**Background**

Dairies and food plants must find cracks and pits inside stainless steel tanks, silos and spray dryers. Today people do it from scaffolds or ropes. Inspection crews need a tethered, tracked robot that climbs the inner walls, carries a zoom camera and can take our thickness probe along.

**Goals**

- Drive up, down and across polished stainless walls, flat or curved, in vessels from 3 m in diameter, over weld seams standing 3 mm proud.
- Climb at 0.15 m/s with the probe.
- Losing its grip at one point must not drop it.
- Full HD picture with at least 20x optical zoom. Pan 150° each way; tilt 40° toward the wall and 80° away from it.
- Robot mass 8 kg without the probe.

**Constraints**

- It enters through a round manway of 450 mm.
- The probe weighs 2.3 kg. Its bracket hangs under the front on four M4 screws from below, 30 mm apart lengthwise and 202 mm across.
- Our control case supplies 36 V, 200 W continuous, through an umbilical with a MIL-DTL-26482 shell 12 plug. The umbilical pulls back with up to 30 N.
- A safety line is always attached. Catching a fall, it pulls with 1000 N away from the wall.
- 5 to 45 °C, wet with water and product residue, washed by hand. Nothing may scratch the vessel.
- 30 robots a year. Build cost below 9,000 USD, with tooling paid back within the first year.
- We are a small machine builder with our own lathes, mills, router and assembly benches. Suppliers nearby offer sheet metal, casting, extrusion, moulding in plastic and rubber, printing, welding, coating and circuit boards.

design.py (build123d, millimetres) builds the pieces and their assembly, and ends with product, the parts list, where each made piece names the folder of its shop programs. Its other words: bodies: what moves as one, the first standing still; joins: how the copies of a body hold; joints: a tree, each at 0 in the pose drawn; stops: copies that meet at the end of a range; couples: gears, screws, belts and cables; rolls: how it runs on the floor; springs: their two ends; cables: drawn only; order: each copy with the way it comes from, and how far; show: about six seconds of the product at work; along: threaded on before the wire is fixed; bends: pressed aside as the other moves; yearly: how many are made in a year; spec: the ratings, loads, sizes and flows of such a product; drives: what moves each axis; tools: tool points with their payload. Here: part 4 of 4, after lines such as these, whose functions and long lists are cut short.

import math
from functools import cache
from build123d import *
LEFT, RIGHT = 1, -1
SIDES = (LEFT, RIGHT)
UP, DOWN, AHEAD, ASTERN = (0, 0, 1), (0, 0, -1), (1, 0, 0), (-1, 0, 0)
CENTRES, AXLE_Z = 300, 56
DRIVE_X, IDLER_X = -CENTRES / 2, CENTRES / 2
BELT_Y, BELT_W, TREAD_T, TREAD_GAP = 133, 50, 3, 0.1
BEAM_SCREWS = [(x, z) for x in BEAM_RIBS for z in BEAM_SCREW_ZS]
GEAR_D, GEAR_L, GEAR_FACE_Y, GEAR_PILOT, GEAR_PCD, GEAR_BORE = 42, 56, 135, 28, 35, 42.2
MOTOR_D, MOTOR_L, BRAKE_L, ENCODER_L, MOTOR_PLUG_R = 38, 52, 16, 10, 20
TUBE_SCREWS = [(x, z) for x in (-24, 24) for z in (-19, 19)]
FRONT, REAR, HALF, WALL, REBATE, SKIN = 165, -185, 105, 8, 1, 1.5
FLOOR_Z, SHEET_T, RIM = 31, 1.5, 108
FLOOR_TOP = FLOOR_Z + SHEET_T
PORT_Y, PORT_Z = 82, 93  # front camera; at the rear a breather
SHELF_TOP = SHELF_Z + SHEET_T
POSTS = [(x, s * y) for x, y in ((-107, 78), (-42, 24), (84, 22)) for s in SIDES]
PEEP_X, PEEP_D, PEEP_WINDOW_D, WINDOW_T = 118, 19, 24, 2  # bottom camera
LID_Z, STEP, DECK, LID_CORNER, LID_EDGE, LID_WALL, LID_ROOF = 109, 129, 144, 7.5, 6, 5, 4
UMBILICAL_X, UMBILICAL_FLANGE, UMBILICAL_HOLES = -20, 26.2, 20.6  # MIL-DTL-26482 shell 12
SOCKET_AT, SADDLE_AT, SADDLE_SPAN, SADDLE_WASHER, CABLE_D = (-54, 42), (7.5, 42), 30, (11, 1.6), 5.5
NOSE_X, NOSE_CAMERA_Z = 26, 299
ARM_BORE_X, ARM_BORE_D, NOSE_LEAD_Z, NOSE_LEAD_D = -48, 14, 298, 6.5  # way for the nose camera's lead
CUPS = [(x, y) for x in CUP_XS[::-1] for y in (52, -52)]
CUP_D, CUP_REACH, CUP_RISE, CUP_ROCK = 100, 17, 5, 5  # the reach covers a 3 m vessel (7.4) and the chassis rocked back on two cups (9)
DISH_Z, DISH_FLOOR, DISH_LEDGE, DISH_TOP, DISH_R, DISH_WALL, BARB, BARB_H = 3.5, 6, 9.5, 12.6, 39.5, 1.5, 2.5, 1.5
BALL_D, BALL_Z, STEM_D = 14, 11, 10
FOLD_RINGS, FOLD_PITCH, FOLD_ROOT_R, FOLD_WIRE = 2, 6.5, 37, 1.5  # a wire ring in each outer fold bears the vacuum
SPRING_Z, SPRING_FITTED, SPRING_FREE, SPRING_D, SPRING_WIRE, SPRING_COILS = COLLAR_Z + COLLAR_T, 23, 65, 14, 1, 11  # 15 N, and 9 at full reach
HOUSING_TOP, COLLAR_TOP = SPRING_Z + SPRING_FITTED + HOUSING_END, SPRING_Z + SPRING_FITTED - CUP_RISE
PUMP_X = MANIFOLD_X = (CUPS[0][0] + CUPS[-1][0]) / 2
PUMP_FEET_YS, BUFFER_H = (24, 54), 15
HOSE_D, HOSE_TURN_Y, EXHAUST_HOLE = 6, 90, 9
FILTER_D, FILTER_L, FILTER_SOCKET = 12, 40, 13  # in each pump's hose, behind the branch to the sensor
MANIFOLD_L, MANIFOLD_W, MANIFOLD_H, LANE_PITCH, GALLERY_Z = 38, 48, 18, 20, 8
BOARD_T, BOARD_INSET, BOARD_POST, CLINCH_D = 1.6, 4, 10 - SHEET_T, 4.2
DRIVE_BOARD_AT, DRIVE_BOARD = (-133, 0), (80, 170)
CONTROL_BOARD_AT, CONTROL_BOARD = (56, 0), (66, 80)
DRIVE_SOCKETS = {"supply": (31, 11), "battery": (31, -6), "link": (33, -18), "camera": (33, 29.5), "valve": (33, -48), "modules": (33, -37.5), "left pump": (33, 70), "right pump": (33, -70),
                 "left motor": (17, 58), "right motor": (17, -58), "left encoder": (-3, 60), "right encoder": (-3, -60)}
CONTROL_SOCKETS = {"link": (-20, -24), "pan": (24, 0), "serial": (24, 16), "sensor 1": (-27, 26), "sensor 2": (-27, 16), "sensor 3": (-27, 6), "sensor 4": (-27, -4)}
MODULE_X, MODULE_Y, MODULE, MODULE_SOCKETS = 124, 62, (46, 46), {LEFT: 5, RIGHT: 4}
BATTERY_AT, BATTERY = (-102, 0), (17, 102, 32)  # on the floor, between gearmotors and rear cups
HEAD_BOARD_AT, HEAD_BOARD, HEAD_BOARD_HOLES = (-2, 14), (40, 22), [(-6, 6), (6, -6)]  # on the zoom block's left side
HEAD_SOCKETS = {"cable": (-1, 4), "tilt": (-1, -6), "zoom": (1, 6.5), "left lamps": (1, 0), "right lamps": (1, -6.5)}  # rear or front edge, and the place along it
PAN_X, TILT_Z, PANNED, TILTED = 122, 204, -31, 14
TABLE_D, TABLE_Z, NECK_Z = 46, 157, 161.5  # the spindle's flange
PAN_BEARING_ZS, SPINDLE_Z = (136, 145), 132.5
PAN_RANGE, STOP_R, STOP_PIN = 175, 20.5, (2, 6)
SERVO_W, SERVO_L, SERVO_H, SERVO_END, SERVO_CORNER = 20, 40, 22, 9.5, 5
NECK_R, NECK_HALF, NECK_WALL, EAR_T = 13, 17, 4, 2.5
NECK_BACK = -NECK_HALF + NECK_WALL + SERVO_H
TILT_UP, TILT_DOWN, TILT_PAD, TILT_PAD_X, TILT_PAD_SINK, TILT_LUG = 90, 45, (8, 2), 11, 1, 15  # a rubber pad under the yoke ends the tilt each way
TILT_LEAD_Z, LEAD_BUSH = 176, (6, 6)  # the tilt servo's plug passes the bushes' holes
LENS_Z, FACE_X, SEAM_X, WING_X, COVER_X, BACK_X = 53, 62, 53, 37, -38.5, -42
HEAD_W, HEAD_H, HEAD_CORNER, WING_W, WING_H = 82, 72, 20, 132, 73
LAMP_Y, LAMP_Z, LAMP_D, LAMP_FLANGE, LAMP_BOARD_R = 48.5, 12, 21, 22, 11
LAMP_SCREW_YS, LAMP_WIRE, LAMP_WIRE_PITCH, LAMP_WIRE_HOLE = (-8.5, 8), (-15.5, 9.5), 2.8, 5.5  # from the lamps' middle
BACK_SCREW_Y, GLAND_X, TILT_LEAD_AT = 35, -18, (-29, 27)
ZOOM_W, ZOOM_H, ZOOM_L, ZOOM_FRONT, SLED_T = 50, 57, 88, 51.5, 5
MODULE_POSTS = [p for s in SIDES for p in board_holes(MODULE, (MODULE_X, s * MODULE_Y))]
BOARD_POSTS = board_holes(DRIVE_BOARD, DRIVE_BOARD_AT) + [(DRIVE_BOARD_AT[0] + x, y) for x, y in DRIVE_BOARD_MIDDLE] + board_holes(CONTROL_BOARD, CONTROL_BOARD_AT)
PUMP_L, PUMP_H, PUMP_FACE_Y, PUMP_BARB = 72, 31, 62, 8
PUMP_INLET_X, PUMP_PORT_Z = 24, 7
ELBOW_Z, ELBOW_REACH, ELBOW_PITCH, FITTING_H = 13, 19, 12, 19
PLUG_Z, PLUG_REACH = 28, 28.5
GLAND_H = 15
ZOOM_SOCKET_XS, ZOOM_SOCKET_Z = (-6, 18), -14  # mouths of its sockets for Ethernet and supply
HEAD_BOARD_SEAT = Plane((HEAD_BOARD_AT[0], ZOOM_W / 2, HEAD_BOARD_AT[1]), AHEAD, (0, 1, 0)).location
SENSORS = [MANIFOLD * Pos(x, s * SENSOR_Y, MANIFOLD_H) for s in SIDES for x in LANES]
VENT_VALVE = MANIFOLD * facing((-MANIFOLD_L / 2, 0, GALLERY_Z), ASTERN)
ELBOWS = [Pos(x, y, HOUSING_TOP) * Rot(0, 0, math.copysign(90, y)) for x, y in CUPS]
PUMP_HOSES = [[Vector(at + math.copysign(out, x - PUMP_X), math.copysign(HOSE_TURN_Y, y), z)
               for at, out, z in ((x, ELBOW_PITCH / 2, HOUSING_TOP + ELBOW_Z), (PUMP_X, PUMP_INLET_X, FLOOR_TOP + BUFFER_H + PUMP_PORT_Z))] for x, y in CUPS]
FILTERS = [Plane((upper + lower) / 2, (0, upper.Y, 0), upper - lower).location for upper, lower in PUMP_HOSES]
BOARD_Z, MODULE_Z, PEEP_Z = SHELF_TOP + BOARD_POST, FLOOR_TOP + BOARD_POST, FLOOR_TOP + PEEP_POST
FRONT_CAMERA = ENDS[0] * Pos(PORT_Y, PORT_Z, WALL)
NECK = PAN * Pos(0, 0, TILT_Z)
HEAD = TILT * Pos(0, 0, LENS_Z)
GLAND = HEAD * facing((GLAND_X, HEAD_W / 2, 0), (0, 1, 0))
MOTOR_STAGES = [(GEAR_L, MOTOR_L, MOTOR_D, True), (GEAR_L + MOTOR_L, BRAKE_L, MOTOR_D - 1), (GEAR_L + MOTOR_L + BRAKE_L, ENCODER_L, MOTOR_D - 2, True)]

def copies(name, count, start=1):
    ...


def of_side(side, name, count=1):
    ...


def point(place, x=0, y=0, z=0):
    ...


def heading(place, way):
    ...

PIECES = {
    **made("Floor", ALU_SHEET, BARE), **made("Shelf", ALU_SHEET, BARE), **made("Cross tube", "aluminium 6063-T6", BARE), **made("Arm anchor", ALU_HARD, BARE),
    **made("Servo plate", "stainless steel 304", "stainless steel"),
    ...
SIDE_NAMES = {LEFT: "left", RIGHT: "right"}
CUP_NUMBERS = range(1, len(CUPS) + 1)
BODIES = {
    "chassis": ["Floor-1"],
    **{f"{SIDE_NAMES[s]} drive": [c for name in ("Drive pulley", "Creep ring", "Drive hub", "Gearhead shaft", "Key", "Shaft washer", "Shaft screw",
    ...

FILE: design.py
JOINS = [
    *[[f"{a}-{k}", f"{b}-{k}", how] for k in (1, 2) for a, b, how in (
        ("Tread", "Track belt", "glue"), ("Shaft seal", "Motor tube", "press"),
        ("Tube bearing outer ring", "Drive pulley", "press"), ("Hub bearing inner ring", "Drive hub", "press"))],
    *[[f"Idler bearing outer ring-{k}", f"Idler pulley-{(k + 1) // 2}", "press"] for k in range(1, 5)],
    *[[f"{a}-{k}", f"{b}-{k}", "press"] for k in CUP_NUMBERS for a, b in (
        ("Cup", "Cup hub"), ("Stem pin", "Cup stem"), ("Stem pin", "Spring collar"))],
    *[[f"Cup diaphragm-{k}", f"Guide sleeve-{k}", "snap"] for k in CUP_NUMBERS],
    *[[clinched, "Floor-1", "press"] for clinched in copies("Board standoff", len(MODULE_POSTS)) + copies("Post stud", len(POSTS))],
    *[join for k, (_, y) in enumerate(CUPS, 1) for join in ([f"Filter clip-{k}", f"Side plate {SIDE_NAMES[math.copysign(1, y)]}-1", "glue"], [f"Filter clip-{k}", f"Cup filter-{k}", "clamp"])],
    *[[pad, "Shelf-1", "glue"] for pad in copies("Bridge pad", 2)],
    ["Battery-1", "Floor-1", "glue"],  # double-sided foam tape
    *[[clinched, "Shelf-1", "press"] for clinched in copies("Board standoff", len(BOARD_POSTS), len(MODULE_POSTS) + 1)],
    # The hull's screwed seams are bedded in polyurethane sealant
    *[[wall, "Floor-1", "glue"] for wall in ("Side plate left-1", "Side plate right-1", "End plate-1", "Rear plate-1")],
    *[[end, f"Side plate {side}-1", "glue"] for end in ("End plate-1", "Rear plate-1") for side in SIDE_NAMES.values()],
    *[[f"Cup-{k}", f"Lip film-{k}", "overmould"] for k in CUP_NUMBERS],
    *[[insert, "Manifold-1", "press"] for insert in copies("Check valve", 4)],
    *[[ring, "Camera foot-1", "press"] for ring in copies("Pan bearing outer ring", 2)],
    ["Lead bush-1", "Camera shell-1", "press"], ["Lead bush-2", "Upright cover-1", "press"], ["Anchor bush-1", "Arm anchor-1", "press"], ["Nose lead bush-1", "Lid-1", "press"],
    *[[f"{a}-{k}", b, how] for k in (1, 2) for a, b, how in (("Bezel dowel", "Bezel-1", "press"), ("Tilt pad", "Yoke-1", "glue"))],
    ["Pan bearing inner ring-2", "Pan spindle-1", "press"], ["Stop pin-1", "Pan spindle-1", "press"], ["Tilt bearing outer ring-1", "Upright cover-1", "press"],
    *[[f"Lamp optic-{k}", f"Lamp board-{(k + 1) // 2}", "glue"] for k in range(1, 5)],
    *[[optic, "Bezel-1", "glue"] for optic in copies("Lamp optic", 4)],  # a bead of silicone on its flange seals each
]

JOINTS = [
    *[{"name": f"{SIDE_NAMES[s]} {wheel}", "type": "hinge", "on": "chassis", "moves": f"{SIDE_NAMES[s]} {wheel}", "at": [x, s * BELT_Y, AXLE_Z], "axis": [0, 1, 0]}
      for s in SIDES for wheel, x in (("drive", DRIVE_X), ("idler", IDLER_X))],
    # "lifted": the robot stays on its belts, and the cups follow a wall that curves away between them
    *[{"name": f"float {k}", "type": "slide", "on": "chassis", "moves": f"stem {k}", "at": [x, y, SPRING_Z], "axis": [0, 0, 1], "range": [-CUP_REACH, CUP_RISE], "lifted": True}
      for k, (x, y) in zip(CUP_NUMBERS, CUPS)],
    *[{"name": f"rock {k}", "type": "ball", "on": f"stem {k}", "moves": f"cup {k}", "at": [x, y, BALL_Z], "axis": [0, 0, 1], "range": [-CUP_ROCK, CUP_ROCK], "lifted": True}
      for k, (x, y) in zip(CUP_NUMBERS, CUPS)],
    {"name": "pan", "type": "hinge", "on": "chassis", "moves": "neck", "at": [PAN_X, 0, PAN_BEARING_ZS[1]], "axis": [0, 0, 1], "range": [-PAN_RANGE - PANNED, PAN_RANGE - PANNED]},
    {"name": "tilt", "type": "hinge", "on": "neck", "moves": "head", "at": point(NECK), "axis": heading(NECK, (0, 1, 0)), "range": [-TILT_UP - TILTED, TILT_DOWN - TILTED]},
]


def put(names, way=None, travel=40):
    return {"put": [names] if isinstance(names, str) else names, **({"from": list(way), "travel": travel} if way else {})}


def group(name, *steps):
    return {"group": name, "steps": list(steps)}


def track_steps(s):
    """One side plate with its whole track, built aside."""
    side, out, inward = SIDE_NAMES[s], (0, s, 0), (0, -s, 0)
    one = lambda *names: [c for name in names for c in of_side(s, name)]
    rings = lambda k: [f"Idler bearing {ring} ring-{k if s == LEFT else k + 2}" for ring in ("inner", "outer")]
    return [
        group(f"{side} gearmotor", put(one("Motor tube")), put(one("Gearhead", "Drive motor", "Drive brake", "Drive encoder", "Gearhead shaft"), inward, 70),
              put(of_side(s, "Gearhead screw", 4), out), put(one("Shaft seal"), out), put(one("Key"), AHEAD)),
        group(f"{side} drive pulley", put(one("Drive pulley")), put(one("Drive hub"), inward, 60), put(of_side(s, "Hub screw", 4), out),
              put(one("Creep ring"), inward), put(one("Tube bearing inner ring", "Tube bearing outer ring"), inward),
              put(one("Hub bearing inner ring", "Hub bearing outer ring"), out)),
        group(f"{side} idler", put(one("Idler pulley")), put(rings(1), inward), put(rings(2), out), put(one("Idler axle"), inward, 70), put(one("Idler circlip"), out)),
        group(f"{side} track", put(f"Side plate {side}-1"), put(one("Tube seal"), out), put(f"@{side} gearmotor", out, 120), put(of_side(s, "Tube screw", len(TUBE_SCREWS)), out, 60),
              put(f"@{side} drive pulley", out, 70), put(one("Shaft washer"), out), put(one("Shaft screw"), out),
              # With idler and beam off, the endless belt hangs slack over the drive pulley. The idler goes into its loop and onto its pilot,
              # the beam slides in, and then the eccentric is turned tight. A belt is changed the same way, from outside.
              {"put": one("Track belt"), "in_place": "wound"}, {"put": one("Tread"), "in_place": "wound"},
              put(f"@{side} idler", out, 70), put(one("Tension screw"), out, 70), put(f"Track beam {side}-1", out, 70), put(of_side(s, "Beam screw", len(BEAM_SCREWS)), out, 70),
              put(f"Outer plate {side}-1", out), put(of_side(s, "Outer plate screw", 4), out)),
    ]


def cup_steps(k):
    return [group(f"diaphragm {k}", put(f"Cup diaphragm-{k}"), {"put": copies("Diaphragm ring", FOLD_RINGS, FOLD_RINGS * (k - 1) + 1), "in_place": "threaded"}),
            group(f"bell {k}", put(f"Guide sleeve-{k}"), put(f"@diaphragm {k}", UP), put(f"Bell seal-{k}", UP)),
            group(f"cup {k}", put(f"Cup hub-{k}"), put(f"Cup-{k}", DOWN), put(f"Lip film-{k}", DOWN), put(f"Cup stem-{k}", UP),
                  put(f"Cup cap-{k}", UP, 80), put(f"@bell {k}", UP, 80), put(f"Spring collar-{k}", UP), put(f"Stem pin-{k}", AHEAD)),
            put(f"@cup {k}", DOWN, 70)]


HEAD_AHEAD, HEAD_ASTERN, HEAD_DOWN, HEAD_LEFT, HEAD_RIGHT = (heading(HEAD, way) for way in (AHEAD, ASTERN, DOWN, (0, 1, 0), (0, -1, 0)))
ORDER = [
    put("Floor-1"), put(copies("Board standoff", 8) + copies("Post stud", 6), DOWN), put(copies("Exhaust grommet", 2), UP), put(copies("Frame post", 6), UP),
    group("keel", put("Keel-1"), put("Bottom window-1", UP), put("Bottom window seal-1", UP)), put("@keel", DOWN),
    put(copies("Camera standoff", 4), UP), put(copies("Window screw", 4), DOWN),
    put(["Bottom camera-1", "Video encoder-1", "Ethernet switch-1"], UP), put(copies("Board screw", 8) + copies("Board screw", 4, 19), UP),
    *[step for s in SIDES for step in (group(f"{SIDE_NAMES[s]} pump", put(of_side(s, "Vacuum pump")), put(of_side(s, "Pump buffer", 2), DOWN)), put(f"@{SIDE_NAMES[s]} pump", UP, 60))],
    put(copies("Buffer screw", 4), DOWN),
    *[step for s in SIDES for step in (*track_steps(s), put(f"@{SIDE_NAMES[s]} track", (0, s, 0), 130))], put(copies("Floor screw", 10), DOWN),
    put("End plate-1", AHEAD, 60), put(copies("End plate screw", 6), AHEAD, 60), put("Rear plate-1", ASTERN), put(copies("End plate screw", 4, 7), ASTERN),
    put(copies("Floor screw", 8, 11), DOWN), put(["Front camera-1", "Front camera lens-1"], AHEAD, 60), put("Camera nut-1", ASTERN, 20), put("Breather-1", ASTERN),
    put(copies("Cross tube", 2), UP, 90), *[put(f"{name}-{k}", (0, -math.copysign(1, y), 0), 20) for name in ("Filter clip", "Cup filter") for k, (_, y) in enumerate(CUPS, 1)],
    *[step for k in CUP_NUMBERS for step in cup_steps(k)],
    put(copies("Housing seal", 4), UP), put(copies("Cup spring", 4), UP), put(copies("Spring housing", 4), UP, 70), put(copies("Branch elbow", 4), UP),
    group("manifold", put("Manifold-1"), *[put(of_side(s, name, 2), (0, s, 0)) for name in ("Check valve", "Hose fitting") for s in SIDES],
          put(copies("Pressure sensor", 4), UP), put("Vent valve-1", ASTERN)),
    group("shelf", put("Shelf-1"), put(copies("Board standoff", 10, 9), DOWN), put("@manifold", UP), put(copies("Manifold screw", 2), DOWN)),

    put("Battery-1", UP), put("@shelf", UP, 50), put(copies("Post screw", 6), UP), put(copies("Bridge pad", 2), UP), put(["Drive board-1", "Control board-1"], UP), put(copies("Board screw", 10, 9), UP),
    group("bezel", put("Bezel-1"), put(copies("Bezel dowel", 2), HEAD_ASTERN), put("Lens window seal-1", HEAD_ASTERN), put("Lens window-1", HEAD_ASTERN)),
    group("zoom", put(["Zoom block-1", "Zoom lens-1"]), put("Sled-1", HEAD_DOWN), put(copies("Sled screw", 4), HEAD_DOWN),
          put("Head board-1", HEAD_LEFT), put(copies("Head board screw", 2), HEAD_LEFT)),
    group("yoke", put("Yoke-1"), put(copies("Tilt pad", 2), HEAD_DOWN)),
    # The lamps' leads and the camera cable's cores reach out of the shell's back; they are plugged to the zoom block before it slides in
    group("head", put("Camera shell-1"), put(copies("Lamp pad", 2), HEAD_AHEAD), put(copies("Lamp board", 2), HEAD_AHEAD), put(copies("Lamp board screw", 4), HEAD_AHEAD),
          put(copies("Lamp optic", 4), HEAD_AHEAD), put("Bezel seal-1", HEAD_AHEAD), put("@bezel", HEAD_AHEAD), put(copies("Bezel screw", 4), HEAD_ASTERN, 110), put("Cable gland-1", HEAD_LEFT),
          put("@zoom", HEAD_ASTERN, 110), put("@yoke", HEAD_DOWN), put(copies("Yoke screw", 4), HEAD_DOWN)),
    group("upright", put("Upright-1"), put("Tilt seal-1", HEAD_LEFT), put(["Servo-2", "Servo horn-2"], HEAD_LEFT), put(copies("Tilt servo screw", 4), HEAD_RIGHT),
          put("Upright cover-1", HEAD_LEFT), put(copies("Upper cover screw", 2) + copies("Lower cover screw", 2), HEAD_LEFT), put("Lead bush-2", HEAD_LEFT),
          put(["Tilt bearing inner ring-1", "Tilt bearing outer ring-1"], HEAD_LEFT)),
    group("spindle", put("Pan spindle-1"), put("Stop pin-1", DOWN), put("Pan seal-1", DOWN)),
    group("foot", put("Camera foot-1"), put(["Pan bearing inner ring-2", "Pan bearing outer ring-2"], UP), put("@spindle", UP),
          put(["Pan bearing inner ring-1", "Pan bearing outer ring-1"], DOWN), put("Pan circlip-1", DOWN), put("Foot seal-1", DOWN)),
    group("pan servo", put(["Servo-1", "Servo horn-1"]), put("Servo plate-1", UP), put(copies("Pan servo screw", 4), UP)),
    group("lid", put("Lid-1"), put("Umbilical seal-1", UP),
          put(["Umbilical socket-1", "Umbilical insert-1"], UP), put(copies("Socket screw", 4), UP), put("Camera socket-1", UP),
          put("Nose lead bush-1", DOWN), put("Arm anchor-1", DOWN), put(copies("Anchor screw", 2), DOWN), put("Anchor bush-1", DOWN),
          put(copies("Arm seal", 4), UP), put("Arm-1", UP), put(copies("Arm washer", 2), DOWN), put(copies("Arm screw", 4), DOWN, 60),
          put(["Nose camera-1", "Nose camera lens-1"], AHEAD), put("Nose set screw-1", (0, 1, 0)),
          put(copies("Foot screw seal", 4), UP), put("@foot", UP), put(copies("Foot spacer", 4), DOWN), put("@pan servo", DOWN), put(copies("Foot screw", 4), DOWN, 50),
          put(copies("Spindle screw", 4), UP), put("@upright", UP), put(copies("Upright screw", 4), UP, 60)),
    put("Lid gasket-1", UP), put("@lid", UP, 60), put(copies("Lid washer", 10), UP), put(copies("Long lid screw", 6) + copies("Short lid screw", 4), UP, 50),
    put("@head", UP), put(copies("Horn screw", 4), HEAD_RIGHT), put("Trunnion-1", HEAD_LEFT), put(copies("Trunnion screw", 2), HEAD_LEFT),
    # The tilt servo's plug goes up through the shell and into the head board; then the head is shut
    put("Lead bush-1", HEAD_DOWN, 15), put("Cover gasket-1", HEAD_ASTERN, 20), put("Rear cover-1", HEAD_ASTERN, 20), put(copies("Rear cover screw", 2), HEAD_ASTERN, 20),
    put(["Camera plug-1", "Camera plug nut-1"], UP), put("Cable saddle-1", UP), put(copies("Saddle washer", 2), UP), put(copies("Saddle screw", 2), UP),
]

TURQUOISE, JACKET, HOSE = "#5fa6b2 plastic", "black rubber", "blue plastic"
HOSE_BEND, CAMERA_CABLE_BEND, RISER_Y = 19.5, 17, 89


def stations(bend, *corners):
    """Points and headings along these corners, each bent to that radius."""
    at = [Vector(corner) for corner in corners]
    ways = [(b - a).normalized() for a, b in zip(at, at[1:])]
    found = [(at[0], ways[0])]
    for corner, before, after in zip(at[1:], ways, ways[1:]):
        half = math.radians(before.get_angle(after)) / 2
        if half > 0.5:
            crown = corner + (after - before).normalized() * bend * (1 / math.cos(half) - 1), (before + after).normalized()
        found += [(corner - before * bend * math.tan(half), before), *([crown] if half > 0.5 else []), (corner + after * bend * math.tan(half), after)]
    found.append((at[-1], ways[-1]))
    return [here for here, following in zip(found, found[1:]) if (following[0] - here[0]).dot(here[1]) > 1] + found[-1:]


def cable(d, finish, way, bodies):
    return {"d": d, "finish": finish, "through": [[body, [round(v, 2) for v in p], [round(v, 3) for v in to]] for body, (p, to) in zip(bodies, way)]}


def lead(d, *corners):
    way = stations(3.3 * d, *corners)
    return cable(d, JACKET, way, ["chassis"] * len(way))


def over(height, start, *rest):
    """Corners of a lead that leaves and ends upright, and runs level between."""
    return [start, *[(*p[:2], height) for p in (start, *rest)], rest[-1]]


def on_drive_board(name):
    return point(Pos(*DRIVE_BOARD_AT, BOARD_Z), *DRIVE_SOCKETS[name], BOARD_T)


def on_control_board(name):
    return point(Pos(*CONTROL_BOARD_AT, BOARD_Z), *CONTROL_SOCKETS[name], BOARD_T)


def on_module(side, k):
    """Socket k of the video encoder (left) or the switch (right), counted from the middle of the robot."""
    count = MODULE_SOCKETS[side]
    return MODULE_X + 4 - MODULE[0] / 2, side * (MODULE_Y + (k - (count - 1) / 2) * 28 / count), MODULE_Z + BOARD_T + 5


def hose(*corners):
    way = stations(HOSE_BEND, *corners)
    return cable(HOSE_D, HOSE, way, ["chassis"] * len(way))


def side_cables(s):
    motor, encoder, pump = (on_drive_board(f"{SIDE_NAMES[s]} {name}") for name in ("motor", "encoder", "pump"))
    motor_y, encoder_y = (s * (GEAR_FACE_Y - start - length / 2) for start, length, *_ in MOTOR_STAGES[::2])
    pump_z, barb = FLOOR_TOP + BUFFER_H, PUMP_FACE_Y + PUMP_BARB - 0.5
    outward = lambda x, y, z: [(x, s * y, z), (x, s * HOSE_TURN_Y, z)]
    found = [
        lead(4, (DRIVE_X + MOTOR_PLUG_R, motor_y, AXLE_Z), (motor[0], motor_y, AXLE_Z), *over(120, (motor[0], s * RISER_Y, AXLE_Z), motor)),
        lead(2.5, (DRIVE_X + MOTOR_PLUG_R, encoder_y, AXLE_Z), (-121, encoder_y, AXLE_Z), *over(112, (-121, s * RISER_Y, 70), encoder)),
        lead(2.5, (PUMP_X - 13.5, s * 10, pump_z + 16), *over(115, (-85, s * 22, pump_z + 16), pump)),
        hose(*outward(PUMP_X, barb, pump_z + PUMP_PORT_Z), (PUMP_X, s * HOSE_TURN_Y, FLOOR_Z - 3)),
    ]
    for (x, y), (_, lower), strainer in zip(CUPS, PUMP_HOSES, FILTERS):
        if y * s > 0:
            end = math.copysign(1, x - PUMP_X)
            outlet = lambda k: outward(x + k * end * ELBOW_PITCH / 2, abs(y) + 6, HOUSING_TOP + ELBOW_Z)
            found += [hose(*outlet(1), point(strainer, z=FILTER_L / 2 - FILTER_SOCKET)),
                      hose(point(strainer, z=FILTER_SOCKET - FILTER_L / 2), *outward(lower.X, barb, lower.Z)[::-1]),
                      hose(*outlet(-1), *outward(MANIFOLD_X + end * LANE_PITCH / 2, MANIFOLD_W / 2 + 4, SHELF_TOP + GALLERY_Z)[::-1])]
    return found


def camera_cable():
    """From the plug under the saddle, then in a free loop to the gland; the loop is long enough to lie round the neck at either end of the pan."""
    (x, y), low = SOCKET_AT, DECK + CABLE_D / 2
    way = stations(CAMERA_CABLE_BEND, (x + PLUG_REACH, y, DECK + PLUG_Z), (x + 36.3, y, DECK + 24.3), (x + 41, y, low), (SADDLE_AT[0] + 15, y, low), (84, 85, 151),
                   (160, 119, 152), (135, 73, 198), (105, 84, 218), (128, 108, 240), point(GLAND, 0, 0, GLAND_H + 26), point(GLAND, 0, 0, GLAND_H - 1))
    way.append((Vector(point(GLAND, 0, 0, -7)), way[-1][1]))
    on_deck = lambda p: p.X < SADDLE_AT[0] + SADDLE_SPAN or p.Z < TABLE_Z - 1
    return cable(CABLE_D, TURQUOISE, way, ["chassis" if on_deck(p) else "neck" if p.Z < TILT_Z + NECK_R + 7 else "head" for p, _ in way])


def on_head_board(name, out=0):
    """The mouth of a socket, or a point so far ahead of it."""
    edge, along = HEAD_SOCKETS[name]
    return point(HEAD_BOARD_SEAT, edge * (HEAD_BOARD[0] / 2 + out), along, BOARD_T + 1.4)


def head_leads():
    """Inside the gland the camera cable's cores lie flat; eight go to the head board and four to the zoom block's Ethernet socket."""
    def inside(d, colour, *corners):
        way = stations(3.3 * d, *[point(HEAD, *corner) for corner in corners])
        return cable(d, colour, way, ["head"] * len(way))

    gland, side, (ethernet, supply) = HEAD_W / 2 - 7, ZOOM_W / 2 + 2, [(x, ZOOM_W / 2 + 2, ZOOM_SOCKET_Z) for x in ZOOM_SOCKET_XS]
    behind, ahead = on_head_board("cable", 8), on_head_board("zoom", 10)
    found = [inside(1.2, JACKET, (GLAND_X - 1, gland, 0), (GLAND_X - 1, side, 0), (behind[0], side, 0), behind, on_head_board("cable")),
             inside(1.2, JACKET, (GLAND_X + 1, gland, -1), (GLAND_X + 1, side, -1), (GLAND_X + 1, side, ZOOM_SOCKET_Z), ethernet),
             inside(2, JACKET, on_head_board("zoom"), ahead, (ahead[0], side, ZOOM_SOCKET_Z), supply)]
    y, z = LAMP_Y + LAMP_WIRE[0], LAMP_WIRE[1]
    for pole, colour in ((1, "red rubber"), (-1, JACKET)):
        k, pad = 0.7 * pole, z - pole * LAMP_WIRE_PITCH / 2
        left, right = ([Vector(on_head_board(f"{name} lamps", out)) - (0, 0, k) for out in (0, 7 + k)] for name in SIDE_NAMES.values())
        x = right[1].X
        found += [inside(1.2, colour, *left, (38, y, pad), (SEAM_X, y, pad)),
                  inside(1.2, colour, *right, (x, 28, 30.5), (x, -28, 30.5), (x, -28, -pad), (40, -y, -pad), (SEAM_X, -y, -pad))]
    # Between head and neck the tilt servo's lead hangs in a free loop that bends and never twists
    in_head = [on_head_board("tilt"), (-33, 29.5, on_head_board("tilt")[2]), (-33, 29.5, -10), (*TILT_LEAD_AT, -22), (*TILT_LEAD_AT, -46)]
    in_neck = [(-38, 28, -6), (-24, 28, -34), (0, 28, TILT_LEAD_Z - TILT_Z), (0, NECK_BACK, TILT_LEAD_Z - TILT_Z)]
    way = stations(6.5, *[point(HEAD, *p) for p in in_head], *[point(NECK, *p) for p in in_neck])
    return [*found, cable(2, JACKET, way, ["head" if p.Z > TILT_Z else "neck" for p, _ in way])]


UNDER_UMBILICAL, UNDER_SOCKET = DECK - 17, DECK - 12
CABLES = [  # the leads from the lid lie in loops, so that it lifts 60 mm to be unplugged
    camera_cable(), *head_leads(), *side_cables(LEFT), *side_cables(RIGHT),
    lead(4.5, (UMBILICAL_X - 2.5, 0, UNDER_UMBILICAL), (UMBILICAL_X - 2.5, 0, 111), (-45, -2, 111), (-70, -10, 120), (-118, -38, 120),
         *over(118, (-138, 4, 118), on_drive_board("supply"))[1:]),
    lead(3.5, *over(113, (UMBILICAL_X + 2.5, 0, UNDER_UMBILICAL), (56, -4), on_module(RIGHT, 1))),
    lead(3.5, *over(118, (SOCKET_AT[0] - 2, SOCKET_AT[1], UNDER_SOCKET), (-95, 36), (-132, 38), (-132, 10), on_drive_board("camera"))),
    lead(3, *over(120, (SOCKET_AT[0] + 2, SOCKET_AT[1], UNDER_SOCKET), (50, 32), on_module(RIGHT, 0))),
    lead(2.5, *over(104, on_drive_board("modules"), (70, -36), on_module(RIGHT, 3))),
    lead(2.5, (BATTERY_AT[0] + BATTERY[0] / 2, 4, 57), *over(106, (-82, 4, 57), on_drive_board("battery"))),
    lead(4.5, *over(112, on_drive_board("link"), (-50, -29), (0, -29), on_control_board("link"))),
    lead(2.5, point(VENT_VALVE, 0, 0, 26), point(VENT_VALVE, 0, 0, 39), *over(108, (-80, -9, 100), on_drive_board("valve"))[1:]),
    *[lead(2, *over(125, point(place, 0, 0, 14), on_control_board(f"sensor {k}"))) for k, place in zip(CUP_NUMBERS, SENSORS)],
    lead(2.5, (PAN_X + SERVO_END - SERVO_L, 0, 117), (45, 0, 117), (45, 18, 107), (66, 14, 107), (*on_control_board("pan")[:2], 107), on_control_board("pan")),
    lead(2.5, *over(110, on_control_board("serial"), on_module(LEFT, 2))),
    lead(2.5, (NOSE_X - 20, 0, NOSE_LEAD_Z), *over(121, (ARM_BORE_X, 0, NOSE_LEAD_Z), (-34, 27), (70, 27), on_module(LEFT, 3))),
    lead(2.5, point(FRONT_CAMERA, 0, 0, -18), *over(PORT_Z, point(FRONT_CAMERA, 0, 0, -36), on_module(LEFT, 4))[1:]),
    lead(2.5, *over(68, (PEEP_X, 6, PEEP_Z + BOARD_T), on_module(LEFT, 0))),
    lead(3, *over(78, on_module(LEFT, 1), (112, 30), (112, -40), on_module(RIGHT, 2))),
]

product = {
    "name": "Tracked wall-climbing inspection robot",
    "yearly": 30,
    "pieces": PIECES,
    "bodies": BODIES,
    "joins": JOINS,
    "joints": JOINTS,
    "stops": [*[{"joint": f"float {k}", "at": at, "between": [f"Spring collar-{k}", f"{name}-{k}"]} for k in CUP_NUMBERS for at, name in ((CUP_RISE, "Spring housing"), (-CUP_REACH, "Guide sleeve"))],
              *[{"joint": "tilt", "at": at - TILTED, "between": [pad, "Upright-1"]} for at, pad in zip((TILT_DOWN, -TILT_UP), copies("Tilt pad", 2))]],
    "springs": [{"copy": f"Cup spring-{k}", "from": [f"stem {k}", [x, y, SPRING_Z]], "to": ["chassis", [x, y, SPRING_Z + SPRING_FITTED]]} for k, (x, y) in zip(CUP_NUMBERS, CUPS)],
    "bends": [[f"Cup diaphragm-{k}", f"Cup hub-{k}"] for k in CUP_NUMBERS],
    "couples": [{"follows": f"{SIDE_NAMES[s]} idler", "drive": f"{SIDE_NAMES[s]} drive", "between": of_side(s, "Idler pulley") + of_side(s, "Drive pulley"),
                 "belt": of_side(s, "Track belt")[0]} for s in SIDES],
    "rolls": {"along": [1, 0, 0], "wheels": [[f"{SIDE_NAMES[s]} drive", of_side(s, "Drive pulley")[0]] for s in SIDES]},
    # Up an upright wall, robot, probe, cable and the drag of cups and shoes ask 6.3 N m of each track at 40 kPa, and 7.3 at 55 kPa.
    # A skid turn there asks 11.6 of the outer track at a friction of 0.8, and 15 at 55 kPa. The bridge limits at the peak; the gearhead bears 22
    "drives": [
        *[{"joint": f"{SIDE_NAMES[s]} drive", "by": of_side(s, "Gearhead") + of_side(s, "Gearhead shaft"), "rated": 12, "peak": 17, "speed": 260, "brake": True} for s in SIDES],
        *[{"joint": joint, "by": [f"Servo-{k}", f"Servo horn-{k}"], "rated": 1, "peak": 2.5, "speed": 45, "brake": False} for k, joint in ((1, "pan"), (2, "tilt"))],
    ],
    # The payload is the thickness probe, sold apart with its own lead along the umbilical; its bracket takes the four M4 of PAYLOAD_SEAT
    "tools": [{"on": "Floor-1", "at": [FRONT, 0, FLOOR_Z], "payload_kg": 2.3}],
    # Rails. 36 V, 5.6 A at most, since the controller keeps the whole within 200 W: from the control case through the umbilical socket and the supply lead, two pins a pole, to the drive board, where each branch has its own fuse.
    #   Stop loop: 36 V through two resistors, out along the umbilical to the stop button, and back to the coil of relay K1; a short on it only drops K1.
    #     K1 holds itself while the loop is shut and the controller runs; once dropped, it waits for a new start from the controller, which reads its state.
    #   36 V behind K1's first pole, 7 A: the motor bridges. Behind its second pole, 2 A: the brakes, and a 12 V 3 A converter for both servos; the tilt servo through a 1 A fuse.
    #   12 V, 1.5 A, one converter for each pump; they stay on after a stop and without the controller, so the cups keep their hold.
    #     If the 36 V fails while they run, a transistor puts the battery on both, through a fuse and a diode each; pumps that were switched off stay off.
    #     A charger on the drive board refills the battery from the 36 V, and waits while its thermistor reads too warm. The controller reads its voltage.
    #   12 V, 1.5 A: control board, vent valve, and by the modules' lead the command link: the switch, the video encoder, and through its limiters the small cameras.
    #     From it 3.3 V for the encoders, and on the control board for its chips and the vacuum sensors. No core of the camera cable hangs on it.
    #   12 V, 3 A: lamps (0.65 A) and zoom camera, each through a 1 A fuse, which opens before the camera cable's pins are overloaded.
    # Drive motors (2.4 A rated, limited to 3.2 A each, and together to what the rest leaves of 200 W): two DRV8871 on gap pads, by the motor leads, which also carry the brakes, each with its transistor.
    # Encoders: encoder leads to the drive board, then the link to the controller. Vacuum sensors: sensor leads to its analogue inputs.
    # Pumps: pump leads. Vent valve: a transistor and the valve lead. Lamps: a transistor, camera lead, camera cable, head board, lamp leads.
    # Pan servo: RS-485 and 12 V by link and pan lead. Tilt servo: the same by camera lead, camera cable, head board and tilt lead.
    #   A TVS array guards the bus at each of the two sockets by which it leaves the control board; two bias resistors there hold it high while nobody sends.
    # Zoom camera: 12 V by the head board, Ethernet by the camera cable and on to the switch. Front, nose and bottom cameras: their leads to the video encoder,
    #   which also passes the controller's serial line to the switch; the switch talks through the umbilical socket.
    # Hoses, 6 x 4: from each cup's elbow one through a filter to its own pump head, and one to its lane of the manifold; the pumps blow out through the floor.
    #   Nothing lies between cup and sensor: an open cup reads about 1 kPa, and a choked filter shows as a loss of vacuum.
    #   The controller holds 40 kPa: each cup then draws the chassis down with 180 N less its spring's 15, and its film carries 62 N.
    #   The tracks are pressed on with 660 N, and climb at a friction of 0.25, or 0.34 with one cup lost.
    #   If a pump fails, the controller at once raises the other to 55 kPa.
    #   At a seam it raises the vacuum to 55 kPa, creeps, and waits until the front pair holds again before the rear pair crosses.
    "cables": CABLES,
    "order": ORDER,
    "show": [
        {"light": True, "seconds": 0.5},
        {"move": {"roll": 300, "pan": -PANNED, "tilt": 25}, "seconds": 1.8},
        {"move": {"pan": 130, "tilt": -TILTED}, "seconds": 1.3},
        {"move": {"pan": -70, "tilt": -85}, "seconds": 1.6},
        {"move": {"roll": 0, "pan": 0, "tilt": 0}, "seconds": 1.8},
    ],
    "spec": {"size": [400, 325, None], "grams": 8000, "volts": 36, "watts": 200,
             "loads": [{"on": "Arm-1", "newtons": 1000, "way": [0, 0, 1], "at": [-63, 0, 295]}],  # the safety line stops a fall of 0.3 m
             "flows": [{"of": "air", "bar": -0.4, "in": [x, y, DISH_Z + 1], "out": point(elbow, ELBOW_REACH - 2, ELBOW_PITCH / 2, ELBOW_Z), "bore": 2}
                       for (x, y), elbow in zip(CUPS, ELBOWS)]},
}
